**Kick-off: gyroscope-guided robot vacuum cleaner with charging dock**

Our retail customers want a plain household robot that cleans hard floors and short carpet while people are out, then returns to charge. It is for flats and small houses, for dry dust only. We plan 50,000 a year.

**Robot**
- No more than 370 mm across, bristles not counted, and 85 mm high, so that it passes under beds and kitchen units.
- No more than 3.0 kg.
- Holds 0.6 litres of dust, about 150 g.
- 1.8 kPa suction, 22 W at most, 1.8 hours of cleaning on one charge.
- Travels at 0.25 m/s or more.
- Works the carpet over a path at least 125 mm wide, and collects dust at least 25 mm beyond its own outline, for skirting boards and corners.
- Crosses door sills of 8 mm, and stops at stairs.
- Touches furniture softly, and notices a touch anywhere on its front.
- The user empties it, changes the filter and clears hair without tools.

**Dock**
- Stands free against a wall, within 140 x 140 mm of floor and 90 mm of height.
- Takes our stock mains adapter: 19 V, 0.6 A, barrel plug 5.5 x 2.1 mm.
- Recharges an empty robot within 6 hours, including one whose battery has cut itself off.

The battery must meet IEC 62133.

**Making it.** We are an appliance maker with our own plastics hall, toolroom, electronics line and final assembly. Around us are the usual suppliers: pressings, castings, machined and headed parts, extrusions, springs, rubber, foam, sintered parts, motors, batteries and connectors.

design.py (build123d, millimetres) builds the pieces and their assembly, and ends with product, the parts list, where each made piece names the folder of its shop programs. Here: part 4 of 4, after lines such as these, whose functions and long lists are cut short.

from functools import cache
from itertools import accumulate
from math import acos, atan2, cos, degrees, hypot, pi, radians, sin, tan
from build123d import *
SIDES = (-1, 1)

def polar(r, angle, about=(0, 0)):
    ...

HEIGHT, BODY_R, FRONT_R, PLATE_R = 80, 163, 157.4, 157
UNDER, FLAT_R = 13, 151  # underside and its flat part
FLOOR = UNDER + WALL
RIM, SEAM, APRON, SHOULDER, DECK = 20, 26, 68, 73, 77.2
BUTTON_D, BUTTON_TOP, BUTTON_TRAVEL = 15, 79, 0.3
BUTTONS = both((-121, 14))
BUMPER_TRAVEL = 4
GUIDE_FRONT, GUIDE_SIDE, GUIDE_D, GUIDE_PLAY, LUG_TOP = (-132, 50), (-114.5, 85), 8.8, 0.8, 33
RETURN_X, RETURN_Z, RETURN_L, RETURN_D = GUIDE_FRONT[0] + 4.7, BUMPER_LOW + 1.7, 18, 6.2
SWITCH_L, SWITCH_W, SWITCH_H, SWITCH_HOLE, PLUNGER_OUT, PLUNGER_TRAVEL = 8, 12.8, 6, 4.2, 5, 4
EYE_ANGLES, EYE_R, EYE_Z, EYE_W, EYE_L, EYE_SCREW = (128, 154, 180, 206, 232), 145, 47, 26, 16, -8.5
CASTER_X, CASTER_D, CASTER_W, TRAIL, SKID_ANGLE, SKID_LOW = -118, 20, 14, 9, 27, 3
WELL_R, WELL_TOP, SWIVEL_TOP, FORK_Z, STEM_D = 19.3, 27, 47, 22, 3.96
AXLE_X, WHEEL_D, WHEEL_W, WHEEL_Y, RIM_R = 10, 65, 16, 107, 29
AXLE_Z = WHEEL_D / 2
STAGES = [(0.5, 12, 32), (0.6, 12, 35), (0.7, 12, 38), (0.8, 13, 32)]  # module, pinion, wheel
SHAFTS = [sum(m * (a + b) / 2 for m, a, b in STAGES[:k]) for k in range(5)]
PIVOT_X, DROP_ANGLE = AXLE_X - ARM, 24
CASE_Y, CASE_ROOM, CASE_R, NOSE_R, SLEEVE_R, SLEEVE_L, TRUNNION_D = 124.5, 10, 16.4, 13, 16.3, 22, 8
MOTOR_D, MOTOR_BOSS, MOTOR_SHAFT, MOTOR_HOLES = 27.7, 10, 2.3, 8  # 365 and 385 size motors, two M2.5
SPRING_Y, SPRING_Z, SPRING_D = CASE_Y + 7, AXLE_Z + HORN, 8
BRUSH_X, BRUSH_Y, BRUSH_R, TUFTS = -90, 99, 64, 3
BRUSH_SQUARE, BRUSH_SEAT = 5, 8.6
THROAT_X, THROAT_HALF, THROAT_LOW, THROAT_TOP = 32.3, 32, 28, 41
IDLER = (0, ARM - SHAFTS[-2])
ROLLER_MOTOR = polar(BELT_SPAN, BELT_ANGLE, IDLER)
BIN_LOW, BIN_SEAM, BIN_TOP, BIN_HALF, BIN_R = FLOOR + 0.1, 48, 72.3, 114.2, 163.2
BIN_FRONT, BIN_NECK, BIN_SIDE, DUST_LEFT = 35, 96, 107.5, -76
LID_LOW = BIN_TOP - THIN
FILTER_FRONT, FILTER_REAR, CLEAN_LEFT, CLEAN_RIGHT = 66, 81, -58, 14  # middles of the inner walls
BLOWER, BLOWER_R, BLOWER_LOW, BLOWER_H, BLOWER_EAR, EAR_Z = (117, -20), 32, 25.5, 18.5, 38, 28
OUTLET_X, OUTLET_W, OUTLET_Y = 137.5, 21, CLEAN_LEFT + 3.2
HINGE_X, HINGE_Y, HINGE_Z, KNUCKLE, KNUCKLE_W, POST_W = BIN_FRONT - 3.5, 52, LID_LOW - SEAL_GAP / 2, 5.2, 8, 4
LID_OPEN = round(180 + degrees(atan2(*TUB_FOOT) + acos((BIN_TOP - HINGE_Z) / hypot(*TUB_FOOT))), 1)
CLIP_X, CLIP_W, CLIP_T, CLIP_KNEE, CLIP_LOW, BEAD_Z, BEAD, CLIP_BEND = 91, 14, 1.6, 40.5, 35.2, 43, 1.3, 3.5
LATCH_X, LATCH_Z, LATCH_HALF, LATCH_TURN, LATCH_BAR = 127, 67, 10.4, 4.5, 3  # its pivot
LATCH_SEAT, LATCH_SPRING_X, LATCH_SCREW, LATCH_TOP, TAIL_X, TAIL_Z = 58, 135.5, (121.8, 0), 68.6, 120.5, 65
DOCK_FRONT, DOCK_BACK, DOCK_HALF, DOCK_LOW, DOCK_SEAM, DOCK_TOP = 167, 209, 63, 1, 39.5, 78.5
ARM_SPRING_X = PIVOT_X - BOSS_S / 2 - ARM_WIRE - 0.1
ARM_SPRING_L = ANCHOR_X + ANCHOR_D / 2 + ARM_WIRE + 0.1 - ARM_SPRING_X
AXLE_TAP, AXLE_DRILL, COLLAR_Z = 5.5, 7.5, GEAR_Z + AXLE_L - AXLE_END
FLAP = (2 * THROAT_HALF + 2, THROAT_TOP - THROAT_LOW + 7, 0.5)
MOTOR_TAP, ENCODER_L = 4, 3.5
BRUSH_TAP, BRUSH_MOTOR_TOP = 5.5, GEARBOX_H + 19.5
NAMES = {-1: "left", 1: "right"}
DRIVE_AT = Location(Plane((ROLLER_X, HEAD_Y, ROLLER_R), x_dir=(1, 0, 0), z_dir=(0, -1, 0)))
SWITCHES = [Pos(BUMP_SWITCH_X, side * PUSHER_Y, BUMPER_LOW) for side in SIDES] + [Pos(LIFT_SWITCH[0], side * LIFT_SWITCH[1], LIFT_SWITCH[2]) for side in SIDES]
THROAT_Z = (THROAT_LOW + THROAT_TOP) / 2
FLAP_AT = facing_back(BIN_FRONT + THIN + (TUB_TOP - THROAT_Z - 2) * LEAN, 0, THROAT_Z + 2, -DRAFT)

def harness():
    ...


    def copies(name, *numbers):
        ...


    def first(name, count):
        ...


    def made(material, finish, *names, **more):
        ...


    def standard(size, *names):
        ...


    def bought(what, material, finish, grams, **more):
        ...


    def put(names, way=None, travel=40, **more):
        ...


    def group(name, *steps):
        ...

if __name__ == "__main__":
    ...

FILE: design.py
    def joint(name, kind, on, at, axis, **more):
        return {"name": name, "type": kind, "on": on, "moves": name, "at": list(at), "axis": list(axis), **more}

    def stop(name, at, *between):
        return {"joint": name, "at": at, "between": list(between)}

    ABOVE, BELOW, AHEAD, BEHIND, LEFT, RIGHT = (0, 0, 1), (0, 0, -1), (-1, 0, 0), (1, 0, 0), (0, -1, 0), (0, 1, 0)
    WHITE, BLACK, NATURAL = "#f2f2f6 plastic", "#1c1c1e plastic", "#ece8dc plastic"
    motor_threads = [{"male": False, "d": 2.5, "pitch": 0.45, "from": [0, side * MOTOR_HOLES, 0], "to": [0, side * MOTOR_HOLES, -MOTOR_TAP]} for side in SIDES]
    WHEEL_MOTOR = "DC motor 365, 12 V 2.5 W 5200 rpm, with knurled shaft and Hall encoder"
    ROLLER_DRIVE = "DC motor 385, 12 V 5 W 8100 rpm, with knurled shaft"
    BRUSH_DRIVE = "flat gear motor 12 V 1 W, 40:1, 150 rpm"
    BLOWER_UNIT = "brushless motor with centrifugal blower 14.4 V 12 W 16000 rpm 1.8 kPa, with ball bearings and driver"
    MICROSWITCH, TACT = "detector microswitch 30 V 0.1 A, sprung plunger of 4 mm travel", "tactile switch 6 x 6 x 7.3, 12 V 50 mA"

    pieces = {
        **made("PC-ABS", WHITE, "Chassis"),
        **made("ABS", WHITE, "Shell", "Bumper", "Dock base", "Dock sole", "Battery door"),
        **made("ABS", "#f1eeea plastic", "Top plate"),
        **made("ABS", "#e9ebed plastic", "Skirt"),
        **made("PC", "#c9cdcb plastic", "Inset"),
        **made("PC", "#a4a6a6 plastic", "Button"),
        **made("PC", "#161213 plastic", "Window", "Dock cap", "Drop window"),
        **made("ABS", BLACK, "Drop case", "Eye hood", "Bin top"),
        **made("ABS", BLACK, "Bin tub", "Bin lid", "Filter frame", "Baffle", "Roller housing", "Roller core", "Roller plug", "Roller guard"),
        **made("ABS", BLACK, "Left gear case", "Right gear case", "Left gear cover", "Right gear cover", "Left wheel cover", "Right wheel cover", "Drive case", "Drive cover"),
        **made("acetal (POM)", NATURAL, "Motor pinion", "Second gear", "Axle gear", "Motor pulley", "Bearing block"),
        **made("PA6", NATURAL, "First gear", "Third gear", "Idler", "Caster roller"),
        **made("acetal (POM)", BLACK, "Caster fork"),
        **made("acetal (POM)", "#14837a plastic", "Latch"),
        **made("PA6", BLACK, "Wheel hub", "Brush hub"),
        **made("TPU", "#38383a rubber", "Tyre"),
        **made("rubber EPDM", "black rubber", "Buffer", "Lip", "Flap"),
        **made("rubber NR", "#d9822b rubber", "Roller blade"),
        **made("foam", "#2c2c2c rubber", "Bin seal", "Lid seal", "Throat gasket", "Outlet gasket", "Prefilter", "Exhaust foam"),
        **made("spring steel", "zinc steel", "Bumper spring", "Arm spring", "Latch spring"),
        **made("cold-heading steel C10C", "zinc steel", "Caster stem"),
        **made("cold-heading steel C10C", "blackened steel", "Axle", threads=[{"male": False, "d": 2.5, "pitch": 0.45, "from": [0, 0, 0], "to": [0, 0, AXLE_TAP]}]),
        **made("steel DC01", "nickel", "Charging pad", set=True),
        **made("phosphor bronze", "nickel", "Dock contact", flexible=True),
        **made("FR4", "green", "Main board", "Eye board", "Drop board", "Dock board"),
        **standard("TAPPING 2.9x9.5", "Shell screw", "Skirt screw", "Board screw", "Door screw", "Contact screw", "Latch screw", "Cover screw"),
        **standard("TAPPING 2.9x9.5", "Gear motor screw", "Housing screw", "Drive screw", "Dock screw", "Bin screw"),
        **standard("TAPPING 2.9x13", "Blower screw"),
        **standard("TAPPING 2.2x9.5", "Eye screw", "Case screw", "Drive cover screw", "Anchor screw", "Drop screw"),
        **standard("TAPPING 2.2x13", "Switch screw"),
        **standard("ISO7045 M2.5x5", "Motor screw"),
        **standard("ISO7045 M2.5x6", "Wheel screw", "Brush screw"),
        **standard("ISO7089 M3", "Anchor washer"),
        **standard("DIN6799 3.2", "Stem clip"),
        **standard("FOOT 10x1", "Dock foot"),
        "Gear pin": bought("hardened pin 2 x 18, knurled at one end", "steel", "steel", 0.44),
        "Short gear pin": bought("hardened pin 2 x 14, knurled at one end", "steel", "steel", 0.34),
        "Caster pin": bought("hardened pin 3 x 20, knurled at one end", "steel", "steel", 1.1),
        "Roller pin": bought("hardened pin 3 x 20, knurled at one end", "steel", "steel", 1.1),
        "Hinge pin": bought("hardened pin 2 x 12, knurled at one end", "steel", "steel", 0.3),
        "Latch washer": bought("mudguard washer 3.2 x 12 x 1", "steel", "zinc steel", 0.8),
        "Power switch": bought("snap-in rocker switch 19 x 13, 30 V 6 A", "PA6", BLACK, 5),
        "Bush": bought("oiled sintered bronze bush 6 x 9 x 4", "sintered bronze", "bronze", 1),
        "Wheel motor": bought(WHEEL_MOTOR, "steel", "zinc steel", 66, threads=motor_threads),
        "Wheel rotor": bought(WHEEL_MOTOR, "steel", "steel", 4),
        "Roller motor": bought(ROLLER_DRIVE, "steel", "zinc steel", 78, threads=motor_threads),
        "Roller rotor": bought(ROLLER_DRIVE, "steel", "steel", 2),
        "Brush gear motor": bought(BRUSH_DRIVE, "steel", "#c8c8c4 plastic", 62),
        "Brush shaft": bought(BRUSH_DRIVE, "steel", "steel", 4, threads=[{"male": False, "d": 2.5, "pitch": 0.45, "from": [0, 0, BRUSH_SEAT], "to": [0, 0, BRUSH_SEAT + BRUSH_TAP]}]),
        "Blower": bought(BLOWER_UNIT, "PBT-GF30", BLACK, 125),
        "Impeller": bought(BLOWER_UNIT, "PBT-GF30", "#77787a plastic", 25),
        "Switch": bought(MICROSWITCH, "PA6", BLACK, 1.5),
        "Plunger": bought(MICROSWITCH, "acetal (POM)", "red plastic", 0.1),
        "Key": bought(TACT, "PA6", BLACK, 0.25),
        "Key stem": bought(TACT, "PA6", BLACK, 0.05),
        "Battery": bought("lithium-ion battery pack 4S 18650, 14.2 V 3000 mAh, 5 A, with protection board and thermistor", "PVC", "#3b7fc4 plastic", 210),
        "Battery plug": bought("locking plug and socket Micro-Fit 3.0, 3 poles, 7 A", "PA6", BLACK, 2),
        "Belt": bought("toothed belt GT2, 116 long, 3 wide", "rubber", "black rubber", 0.5),
        "Tuft": bought("tuft of nylon bristles 55 long", "PA6", "#3a3a3c plastic", 0.5, flexible=True),
        "Bristle strip": bought("nylon strip brush 2 x 12.7 x 148", "PA6", "#55565a plastic", 2.5, flexible=True),
        "Filter pack": bought("pleated filter pack H11, 63.5 x 46 x 8", "paper", "white plastic", 4),
        "Filter seal": bought("self-adhesive closed-cell foam tape 6 x 2", "foam", "#2c2c2c rubber", 0.3),
        "Grommet": bought("rubber grommet 3 x 8 x 6 with a brass eyelet that the screw clamps", "rubber", "black rubber", 0.5),
        "Spring contacts": bought("connector with two sprung pins, 24 V 2 A", "PA6", BLACK, 1.5),
        "Contact plate": bought("two-pole contact plate for sprung pins, 24 V 2 A", "PA6", BLACK, 1),
        "Dock socket": bought("barrel socket 5.5 x 2.1, 19 V 2 A", "PBT-GF30", BLACK, 3),
        "Light pipe": bought("light pipe 3 x 26", "PC", "#3c4a44 plastic", 0.2),
    }

    bodies = {"frame": ["Chassis-1"]}
    joins = [["Top plate-1", "Shell-1", "glue"], ["Inset-1", "Shell-1", "glue"], ["Window-1", "Bumper-1", "glue"], ["Buffer-1", "Bumper-1", "glue"]]
    joints, stops, couples, followers, springs, drives, limbs, arm_steps, brush_steps = [], [], [], [], [], [], [], [], []

    def plunger_joint(name, n):
        bodies[name] = [f"Plunger-{n}"]
        joints.append(joint(name, "slide", "frame", (SWITCHES[n - 1] * Pos(0, 0, SWITCH_H / 2)).position, BEHIND, range=[0, PLUNGER_TRAVEL]))

    for n, (s, side) in enumerate(NAMES.items(), 1):
        case, cover, hood = (f"{side.title()} {part}-1" for part in ("gear case", "gear cover", "wheel cover"))
        pins, case_screws, motor_screws = [f"Short gear pin-{n}", *copies("Gear pin", 2 * n - 1, 2 * n)], copies("Case screw", 3 * n - 2, 3 * n - 1, 3 * n), copies("Motor screw", 2 * n - 1, 2 * n)
        inner_bush, outer_bush = copies("Bush", 2 * n - 1, 2 * n)
        arm, wheel, brush, outward, inward = f"{side} arm", f"{side} wheel", f"{side} brush", (0, s, 0), (0, -s, 0)
        # Wheel arm: four spur stages, 60.6:1, so that 5200 rpm give 86 rpm and 0.29 m/s. Pins and teeth run in a silicone grease that ABS bears.
        bodies[arm] = [case, cover, f"Wheel motor-{n}", inner_bush, outer_bush, *pins, *case_screws, *motor_screws]
        bodies[wheel] = [f"{name}-{n}" for name in ("Axle", "Axle gear", "Wheel hub", "Tyre", "Wheel screw")]
        joints.append(joint(arm, "hinge", "frame", (PIVOT_X, s * CASE_Y, AXLE_Z), RIGHT, range=[0, DROP_ANGLE], lifted=True))
        joints.append(joint(wheel, "hinge", arm, (AXLE_X, s * CASE_Y, AXLE_Z), LEFT))
        stops += [stop(arm, 0, cover, hood), stop(arm, DROP_ANGLE, cover, hood)]
        driver, driver_gear = wheel, f"Axle gear-{n}"
        for k, gear in reversed(list(enumerate(("Motor pinion", "First gear", "Second gear", "Third gear")))):
            name = f"{side} {gear.lower()}" if k else f"{side} rotor"
            bodies[name] = [f"{gear}-{n}"] + [f"Wheel rotor-{n}"] * (k == 0)
            joints.append(joint(name, "hinge", arm, (PIVOT_X + SHAFTS[k], s * CASE_Y, AXLE_Z), LEFT))
            couples.append({"follows": name, "drive": driver, "ratio": -STAGES[k][2] / STAGES[k][1], "between": [f"{gear}-{n}", driver_gear]})
            driver, driver_gear = name, f"{gear}-{n}"
        drives.append({"joint": wheel, "by": [f"Wheel motor-{n}", f"Wheel rotor-{n}"], "rated": 0.15, "peak": 0.4, "speed": 515})
        y, z = s * SPRING_Y, SPRING_Z
        springs.append({"copy": f"Arm spring-{n}", "from": [arm, [ARM_SPRING_X, y, z]], "to": ["frame", [ARM_SPRING_X + ARM_SPRING_L, y, z]]})
        joins += [[inner_bush, case, "press"], [outer_bush, cover, "press"], [f"Tyre-{n}", f"Wheel hub-{n}", "overmould"]]
        joins += [[pin, case, "press"] for pin in pins]
        joins += [[f"Motor pinion-{n}", f"Wheel rotor-{n}", "press"], [f"Axle gear-{n}", f"Axle-{n}", "press"]]
        joins += [[f"Wheel screw-{n}", f"Axle-{n}", "glue"], *[[screw_name, f"Wheel motor-{n}", "glue"] for screw_name in motor_screws]]  # thread lock
        arm_steps += [
            group(f"{side} axle", put(f"Axle-{n}"), put(f"Axle gear-{n}", outward, 20)),
            group(f"{side} cover", put(cover), put(outer_bush, inward, 10)),
            group(f"{side} tyred hub", put(f"Wheel hub-{n}"), put(f"Tyre-{n}", in_place="poured")),
            group(
                arm,
                put(case),
                put(inner_bush, outward, 20),
                put([f"Wheel motor-{n}", f"Wheel rotor-{n}"], inward),
                put(motor_screws, outward, 20),
                put(f"Motor pinion-{n}", outward, 20),
                put(pins, outward, 20),
                put([f"First gear-{n}", f"Third gear-{n}"], outward, 20),
                put(f"Second gear-{n}", outward, 20),
                put(f"@{side} axle", outward),
                put(f"@{side} cover", outward, 20),
                put(case_screws, outward, 20),
                put(f"@{side} tyred hub", inward),
                put(f"Wheel screw-{n}", inward, 20),
            ),
            put(f"@{arm}", ABOVE, 80),
            put(f"Anchor washer-{n}", outward),
            put(f"Anchor screw-{n}", outward),
            group(f"{side} hood", put(hood), put([f"Switch-{n + 2}", f"Plunger-{n + 2}"], BELOW), put(copies("Switch screw", 2 * n + 3, 2 * n + 4), BELOW)),
            put(f"@{side} hood", ABOVE, 60),
        ]
        # Lift and bump switches
        plunger_joint(f"{side} lift plunger", n + 2)
        plunger_joint(f"{side} bump plunger", n)
        followers.append({"joint": f"{side} lift plunger", "between": [f"Plunger-{n + 2}", case], "toward": -1})
        followers.append({"joint": f"{side} bump plunger", "between": [f"Plunger-{n}", "Bumper-1"], "toward": -1})
        y = s * GUIDE_FRONT[1]
        springs.append({"copy": f"Bumper spring-{n}", "from": ["bumper", [RETURN_X, y, RETURN_Z]], "to": ["frame", [RETURN_X + RETURN_L, y, RETURN_Z]]})
        # Side brush: their sockets are wired oppositely, so the two turn against each other and sweep inward at the front
        tufts = copies("Tuft", 3 * n - 2, 3 * n - 1, 3 * n)
        bodies[brush] = [f"Brush hub-{n}", f"Brush shaft-{n}", f"Brush screw-{n}", *tufts]
        joints.append(joint(brush, "hinge", "frame", (BRUSH_X, s * BRUSH_Y, UNDER), (0, 0, s)))
        drives.append({"joint": brush, "by": [f"Brush gear motor-{n}", f"Brush shaft-{n}"], "rated": 0.03, "peak": 0.1, "speed": 900})
        joins += [[tuft, f"Brush hub-{n}", "glue"] for tuft in tufts]
        joins += [[f"Brush screw-{n}", f"Brush shaft-{n}", "glue"]]  # thread lock
        brush_steps += [group(brush, put(f"Brush hub-{n}"), put(tufts, BELOW, 10)), put(f"@{brush}", BELOW), put(f"Brush screw-{n}", BELOW)]
        # Button
        button = f"{side} button"
        bodies[button] = [f"Button-{n}", f"Key stem-{n}"]
        joints.append(joint(button, "slide", "frame", (*BUTTONS[n - 1], DECK), BELOW, range=[0, BUTTON_TRAVEL], holds_by=[f"Key-{n}", f"Key stem-{n}"]))
        stops += [stop(button, 0, f"Key stem-{n}", f"Key-{n}"), stop(button, BUTTON_TRAVEL, f"Key stem-{n}", f"Key-{n}")]
        joins += [[f"Key-{n}", "Main board-1", "solder"], [f"Button-{n}", f"Key stem-{n}", "press"]]
        joins += [[f"Charging pad-{n}", "Chassis-1", "stake"]]  # its tabs are folded over, not upset

    # A hand presses the lid onto its seal until the clip snaps under its bead; a finger under its tab bends it outward again
    clip = [[CLIP_X - CLIP_W / 2 - 1, BIN_SIDE, CLIP_LOW - 1], [CLIP_X + CLIP_W / 2 + 1, BIN_HALF + 1, LID_LOW - 0.1]]
    limbs.append({"name": "lid clip", "of": "Bin lid-1", "box": clip, "at": [CLIP_X, BIN_SIDE + 1, LID_LOW], "axis": list(BEHIND), "range": [0, CLIP_BEND]})
    # Suction lifts the flap, which hangs by its upper edge
    root, (length, width, thickness) = FLAP[1] / 2 - 4.5, FLAP
    limbs.append({"name": "flap", "of": "Flap-1", "box": [[-length, -width, -1], [length, root, 1]], "at": list((FLAP_AT * Pos(0, root, thickness / 2)).position), "axis": list(LEFT), "range": [0, 60]})
    roller_axis = lambda at: (DRIVE_AT * Pos(*at)).position
    bodies |= {
        "bumper": ["Bumper-1", "Window-1", "Buffer-1", "Skirt-1", *first("Skirt screw", 4)],
        "caster": ["Caster fork-1", "Caster stem-1", "Stem clip-1", "Caster pin-1"],
        "caster roller": ["Caster roller-1"],
        "roller": ["Roller core-1", "Roller plug-1", "Roller pin-1", "Axle-3", "Axle gear-3", *first("Roller blade", 2), *first("Bristle strip", 2)],
        "idler": ["Idler-1"],
        "roller rotor": ["Roller rotor-1", "Motor pulley-1"],
        "bin": ["Bin tub-1", "Bin top-1", "Bin seal-1", "Lid seal-1", "Flap-1", "Filter frame-1", "Filter pack-1", "Filter seal-1", "Prefilter-1", "Blower-1", "Outlet gasket-1", "Exhaust foam-1", "Contact plate-1"]
        + first("Hinge pin", 2) + first("Grommet", 3) + first("Blower screw", 3) + first("Bin screw", 4) + ["Latch washer-1", "Latch screw-1", "Latch spring-1"],
        "lid": ["Bin lid-1"],
        "latch": ["Latch-1"],
        "impeller": ["Impeller-1"],
        "dock": [f"{name}-1" for name in ("Dock base", "Dock cap", "Dock sole", "Baffle", "Dock board", "Dock socket", "Light pipe")]
        + first("Dock contact", 2) + first("Dock screw", 6) + first("Dock foot", 4),
    }
    BIN_OUT, LANE = 300, 300
    joints += [
        joint("bumper", "slide", "frame", (GUIDE_FRONT[0], 0, FLOOR), BEHIND, range=[0, BUMPER_TRAVEL]),  # it also rocks by a degree
        joint("caster", "hinge", "frame", (CASTER_X, 0, WELL_TOP), ABOVE),
        joint("caster roller", "hinge", "caster", (CASTER_X + TRAIL, 0, CASTER_D / 2), LEFT),
        joint("roller", "hinge", "frame", roller_axis((0, 0)), LEFT),
        joint("idler", "hinge", "frame", roller_axis(IDLER), LEFT),
        joint("roller rotor", "hinge", "frame", roller_axis(ROLLER_MOTOR), LEFT),
        joint("bin", "slide", "frame", (BIN_FRONT, 0, BIN_LOW), BEHIND, range=[0, BIN_OUT], comes_out=True, after={"latch": LATCH_TURN}),
        joint("lid", "hinge", "bin", (HINGE_X, 0, HINGE_Z), LEFT, range=[0, LID_OPEN], after={"bin": BIN_OUT, "lid clip": CLIP_BEND}, holds_by="hand", lifted=True),
        joint("latch", "hinge", "bin", (LATCH_X, 0, LATCH_Z), RIGHT, range=[0, LATCH_TURN]),
        joint("impeller", "hinge", "bin", (*BLOWER, BLOWER_LOW), BELOW),
        joint("dock", "slide", "frame", (DOCK_FRONT, 0, 0), BEHIND, range=[0, LANE], loose=True),  # it stands free on the floor, and the robot leaves it
    ]
    stops += [
        stop("bumper", 0, "Skirt-1", "Chassis-1"),
        stop("bumper", BUMPER_TRAVEL, "Skirt-1", "Chassis-1"),
        stop("bin", 0, "Bin tub-1", "Chassis-1"),
        stop("lid", LID_OPEN, "Bin lid-1", "Bin tub-1"),
        stop("latch", 0, "Latch-1", "Bin top-1"),
        stop("latch", LATCH_TURN, "Latch-1", "Bin top-1"),
    ]
    # Roller: a 3:1 belt and a spur pair, 7.4:1, so that 8100 rpm give 1100 rpm. The idler's pin and pinion run in silicone grease; the belt stays dry.
    # With plus on its red wire the motor turns clockwise, seen from its shaft, and the roller sweeps toward the throat.
    couples += [
        {"follows": "idler", "drive": "roller", "ratio": -STAGES[3][2] / STAGES[3][1], "between": ["Idler-1", "Axle gear-3"]},
        {"follows": "roller rotor", "drive": "idler", "between": ["Motor pulley-1", "Idler-1"], "belt": "Belt-1"},
    ]
    drives += [
        {"joint": "roller", "by": ["Roller motor-1", "Roller rotor-1"], "rated": 0.035, "peak": 0.12, "speed": 6600},
        {"joint": "impeller", "by": ["Blower-1", "Impeller-1"], "rated": 0.005, "peak": 0.01, "speed": 96000},
    ]
    springs.append({"copy": "Latch spring-1", "from": ["bin", [LATCH_SPRING_X, 0, LATCH_SEAT]], "to": ["latch", [LATCH_SPRING_X, 0, LATCH_Z]]})
    joins += [[a, b, "press"] for a, b in (
        ("Caster stem-1", "Caster fork-1"), ("Caster pin-1", "Caster fork-1"), ("Bush-5", "Drive case-1"), ("Bush-6", "Drive cover-1"),
        ("Axle gear-3", "Axle-3"), ("Motor pulley-1", "Roller rotor-1"), ("Roller pin-1", "Roller plug-1"), ("Hinge pin-1", "Bin top-1"), ("Hinge pin-2", "Bin top-1"),
        ("Gear pin-5", "Drive case-1"),
    )]
    joins += [[a, b, "glue"] for a, b in (
        ("Roller plug-1", "Roller core-1"), ("Lid seal-1", "Bin top-1"), ("Throat gasket-1", "Roller housing-1"), ("Flap-1", "Bin tub-1"), ("Bin seal-1", "Bin tub-1"),
        ("Filter pack-1", "Filter frame-1"), ("Outlet gasket-1", "Blower-1"), ("Contact plate-1", "Bin tub-1"), ("Baffle-1", "Dock base-1"), ("Light pipe-1", "Dock cap-1"),
        ("Exhaust foam-1", "Bin tub-1"), ("Filter seal-1", "Filter frame-1"),
    )]
    joins += [[screw_name, "Roller motor-1", "glue"] for screw_name in copies("Motor screw", 5, 6)]  # thread lock
    joins += [[strip, "Roller core-1", "glue"] for strip in first("Roller blade", 2) + first("Bristle strip", 2)]
    joins += [[f"Drop case-{n}", f"Drop {part}-{n}", "glue"] for n in range(1, 6) for part in ("board", "window")]
    joins += [[foot, "Dock sole-1", "glue"] for foot in first("Dock foot", 4)]
    # The guard's hooks are detents: together they hold 50 N, against 6 N from the roller.
    joins += [["Roller guard-1", "Chassis-1", "snap"], ["Lip-1", "Roller guard-1", "snap"], ["Power switch-1", "Chassis-1", "snap"], ["Battery plug-1", "Battery door-1", "rests"]]

    order = [
        put("Chassis-1"),
        put(first("Charging pad", 2) + ["Power switch-1"], BELOW),
        put(first("Drop case", 5), ABOVE, 60),
        put(first("Drop board", 5), ABOVE, 60),
        put(first("Drop screw", 5) + first("Drop window", 5), BELOW),
        *[put([f"Switch-{n}", f"Plunger-{n}"], ABOVE) for n in (1, 2)],
        put(first("Switch screw", 4), ABOVE),
        group("caster", put("Caster fork-1"), put("Caster stem-1", BELOW), put("Caster roller-1", BELOW), put("Caster pin-1", LEFT)),
        put("@caster", BELOW),
        put("Stem clip-1", AHEAD, 10),
        *arm_steps,
        put(first("Cover screw", 6), ABOVE),
        put(first("Arm spring", 2), ABOVE),
        group("roller axle", put("Axle-3"), put("Axle gear-3", LEFT, 20)),
        group("drive cover", put("Drive cover-1"), put("Bush-6", RIGHT, 10)),
        group(
            "roller head",
            put("Drive case-1"),
            put("Bush-5", LEFT, 20),
            put(["Roller motor-1", "Roller rotor-1"], RIGHT),
            put(copies("Motor screw", 5, 6) + ["Gear pin-5"], LEFT, 20),
            put("Belt-1", LEFT, 20),
            put(["Motor pulley-1", "Idler-1"], LEFT, 20),
            put("@roller axle", LEFT),
            put("@drive cover", LEFT, 20),
            put(first("Drive cover screw", 3), LEFT, 20),
            put("Roller housing-1", RIGHT, 60),
            put(first("Drive screw", 2), LEFT, 20),
            put("Throat gasket-1", BEHIND, 10),
        ),
        put("@roller head", ABOVE, 80),
        put(first("Housing screw", 4), BELOW),
        put("Spring contacts-1", ABOVE),
        put("Contact screw-1", ABOVE),
        *[put([f"Brush gear motor-{n}", f"Brush shaft-{n}"], ABOVE, 60) for n in (1, 2)],
        put(first("Gear motor screw", 4), ABOVE),
        put(first("Bumper spring", 2), ABOVE),
        group("bumper", put("Bumper-1"), put("Window-1", AHEAD, 170), put("Buffer-1", AHEAD, 170)),
        put("@bumper", AHEAD, 190),
        put("Skirt-1", BELOW),
        put(first("Skirt screw", 4), BELOW),
        group("main board", put("Main board-1"), *[put([f"Key-{n}", f"Key stem-{n}"], ABOVE, 10) for n in (1, 2)], put(first("Button", 2), ABOVE, 10)),
        put("@main board", ABOVE),
        put(first("Board screw", 4), ABOVE),
        group("blower", put(["Blower-1", "Impeller-1"]), put(first("Grommet", 3), ABOVE, 25), put("Outlet gasket-1", LEFT, 10)),
        group("filter", put("Filter frame-1"), put("Filter seal-1", BEHIND, 20), put("Filter pack-1", AHEAD, 20), put("Prefilter-1", AHEAD, 20)),
        group("bin top", put("Bin top-1"), put(["Lid seal-1", "Latch spring-1"], ABOVE), put("Latch-1", ABOVE), put("Latch washer-1", ABOVE), put("Latch screw-1", ABOVE)),
        group(
            "bin",
            put("Bin tub-1"),
            put("Flap-1", BEHIND, 10),
            put(["Contact plate-1", "Exhaust foam-1"], ABOVE),
            put("@blower", ABOVE),
            put(first("Blower screw", 3), ABOVE),
            put("Bin seal-1", ABOVE),
            put("@bin top", ABOVE),
            put(first("Bin screw", 4), BELOW, 50),
            put("@filter", ABOVE, 60),
            put("Bin lid-1", ABOVE),
            put("Hinge pin-1", LEFT),
            put("Hinge pin-2", RIGHT),
        ),
        put("@bin", BEHIND, 140),
        *[group(f"eye {n}", put(f"Eye board-{n}"), put(f"Eye hood-{n}", (*polar(1, angle), 0), 15)) for n, angle in enumerate(EYE_ANGLES, 1)],
        group("shell", put("Shell-1"), *[put(f"@eye {n}", BELOW) for n in range(1, 6)], put(first("Eye screw", 5), BELOW)),
        put("@shell", ABOVE, 60),
        put(first("Shell screw", 6), BELOW, 70),
        put("Top plate-1", ABOVE, 10),
        put("Inset-1", ABOVE, 10),
        put(["Battery-1", "Battery plug-1"], BELOW, 50),
        put("Battery door-1", BELOW),
        put(first("Door screw", 2), BELOW),
        group(
            "roller",
            put("Roller core-1"),
            *[put(strip, path=[[0, 2.6, 0], [10 * v for v in way]]) for strip, way in zip(first("Roller blade", 2) + first("Bristle strip", 2), (ABOVE, BELOW, BEHIND, AHEAD))],
            put("Roller plug-1", RIGHT, 15),
            put("Roller pin-1", RIGHT, 15),
            put("Bearing block-1", RIGHT, 15),
        ),
        put("@roller", path=[[0, 6, 0], [0, 0, -50]]),
        group("guard", put("Roller guard-1"), put("Lip-1", BELOW, 10)),
        put("@guard", BELOW),
        *brush_steps,
        group("dock cap", put("Dock cap-1"), put("Light pipe-1", BELOW)),
        group("dock sole", put("Dock sole-1"), put(first("Dock contact", 2) + ["Dock socket-1"], ABOVE, 20), put(first("Dock foot", 4), BELOW, 5)),
        group(
            "dock",
            put("Dock base-1"),
            put("@dock sole", BELOW),
            put(copies("Dock screw", 5, 6), BELOW),
            put("Dock board-1", ABOVE),
            put(copies("Dock screw", 1, 2) + ["Baffle-1"], ABOVE),
            put("@dock cap", ABOVE, 50),  # after both leads are plugged in
            put(copies("Dock screw", 3, 4), BELOW, 80),
        ),
        put("@dock", BEHIND, 90),
    ]

    def sweep(gone, turns):
        """The robot has gone so far from the dock, and its side brushes have made so many turns."""
        return {"roll": gone, "dock": gone, "left brush": 360 * turns, "right brush": 360 * turns, "roller": 1080 * turns, "impeller": 3600 * turns}

    product = {
        "name": "Robot vacuum cleaner with dock",
        "yearly": 50000,
        "pieces": pieces,
        "bodies": bodies,
        "joins": joins,
        "joints": joints,
        "stops": stops,
        "couples": couples,
        "followers": followers,
        "springs": springs,
        "limbs": limbs,
        "drives": drives,
        "tools": [{"on": "Bin tub-1", "at": [75, 45, 35], "payload_kg": 0.15}],  # 0.6 litres of dust
        "rolls": {"along": list(AHEAD), "wheels": [["left wheel", "Tyre-1"], ["right wheel", "Tyre-2"], ["caster roller", "Caster roller-1"]]},
        # Supply: the battery gives 14.2 V, 5 A at most, through its plug under the door, J1 (both 7 A), the 5 A fuse F1 and the power switch on J2, which cuts every drive.
        # All drives at their peaks take 4.3 A. A regulator gives 3.3 V, 0.2 A to the logic and the sensors.
        # The dock's 19 V, 0.6 A comes through the pads on J13 and J14 to a CN3704, which charges at 0.57 A to 16.8 V by itself, also from a pack that has cut off.
        # Wheel motors: a DRV8870 each, which limits them to 0.49 A and so to 0.4 N m, on J3 and J4 with their encoders. Roller: a DRV8870, limited to 1.5 A, on J5.
        # Blower (0.85 A) and side brushes (0.47 A stalled): a low-side MOSFET and a diode each, on J6 to J8. The controller reads every drive's shunt, backs off from a jam, and slows the roller to hold 22 W in all.
        # Lift switches: J9, J10; they stop all drives when the drop sensors lose the floor too, as the arms also swing out to climb a sill.
        # Bump switches: J11, J12. Infrared eyes: J15 to J19. Drop sensors: J20 to J24. There are no brakes and no emergency stop.
        "cables": harness(),
        "order": order,
        "show": [
            {"move": {"left button": BUTTON_TRAVEL}, "seconds": 0.3},
            {"move": {"left button": 0}, "seconds": 0.3},
            {"move": sweep(LANE, 4), "seconds": 2.6, "steady": True},
            {"move": {"bumper": BUMPER_TRAVEL}, "seconds": 0.3},
            {"move": {"bumper": 0, "caster": 180, **sweep(LANE - 40, 5)}, "seconds": 0.7},
            {"move": sweep(LANE / 3, 8), "seconds": 1.8, "steady": True},
        ],
        "spec": {
            "size": [None, 330, HEIGHT],
            "grams": 2840,
            "volts": 14.2,
            "watts": 22,
            "run_hours": 1.8,
            "flows": [
                {"of": "air", "bar": 0.018, "in": [THROAT_X - 1, 0, THROAT_Z], "out": [FILTER_FRONT - 2, -20, 40], "open": {"flap": 60}, "bore": 8},
                {"of": "air", "bar": 0.018, "in": [FILTER_REAR + 1, -20, 55], "out": [OUTLET_X, CLEAN_LEFT - 4, 37], "bore": 3},
            ],
        },
    }
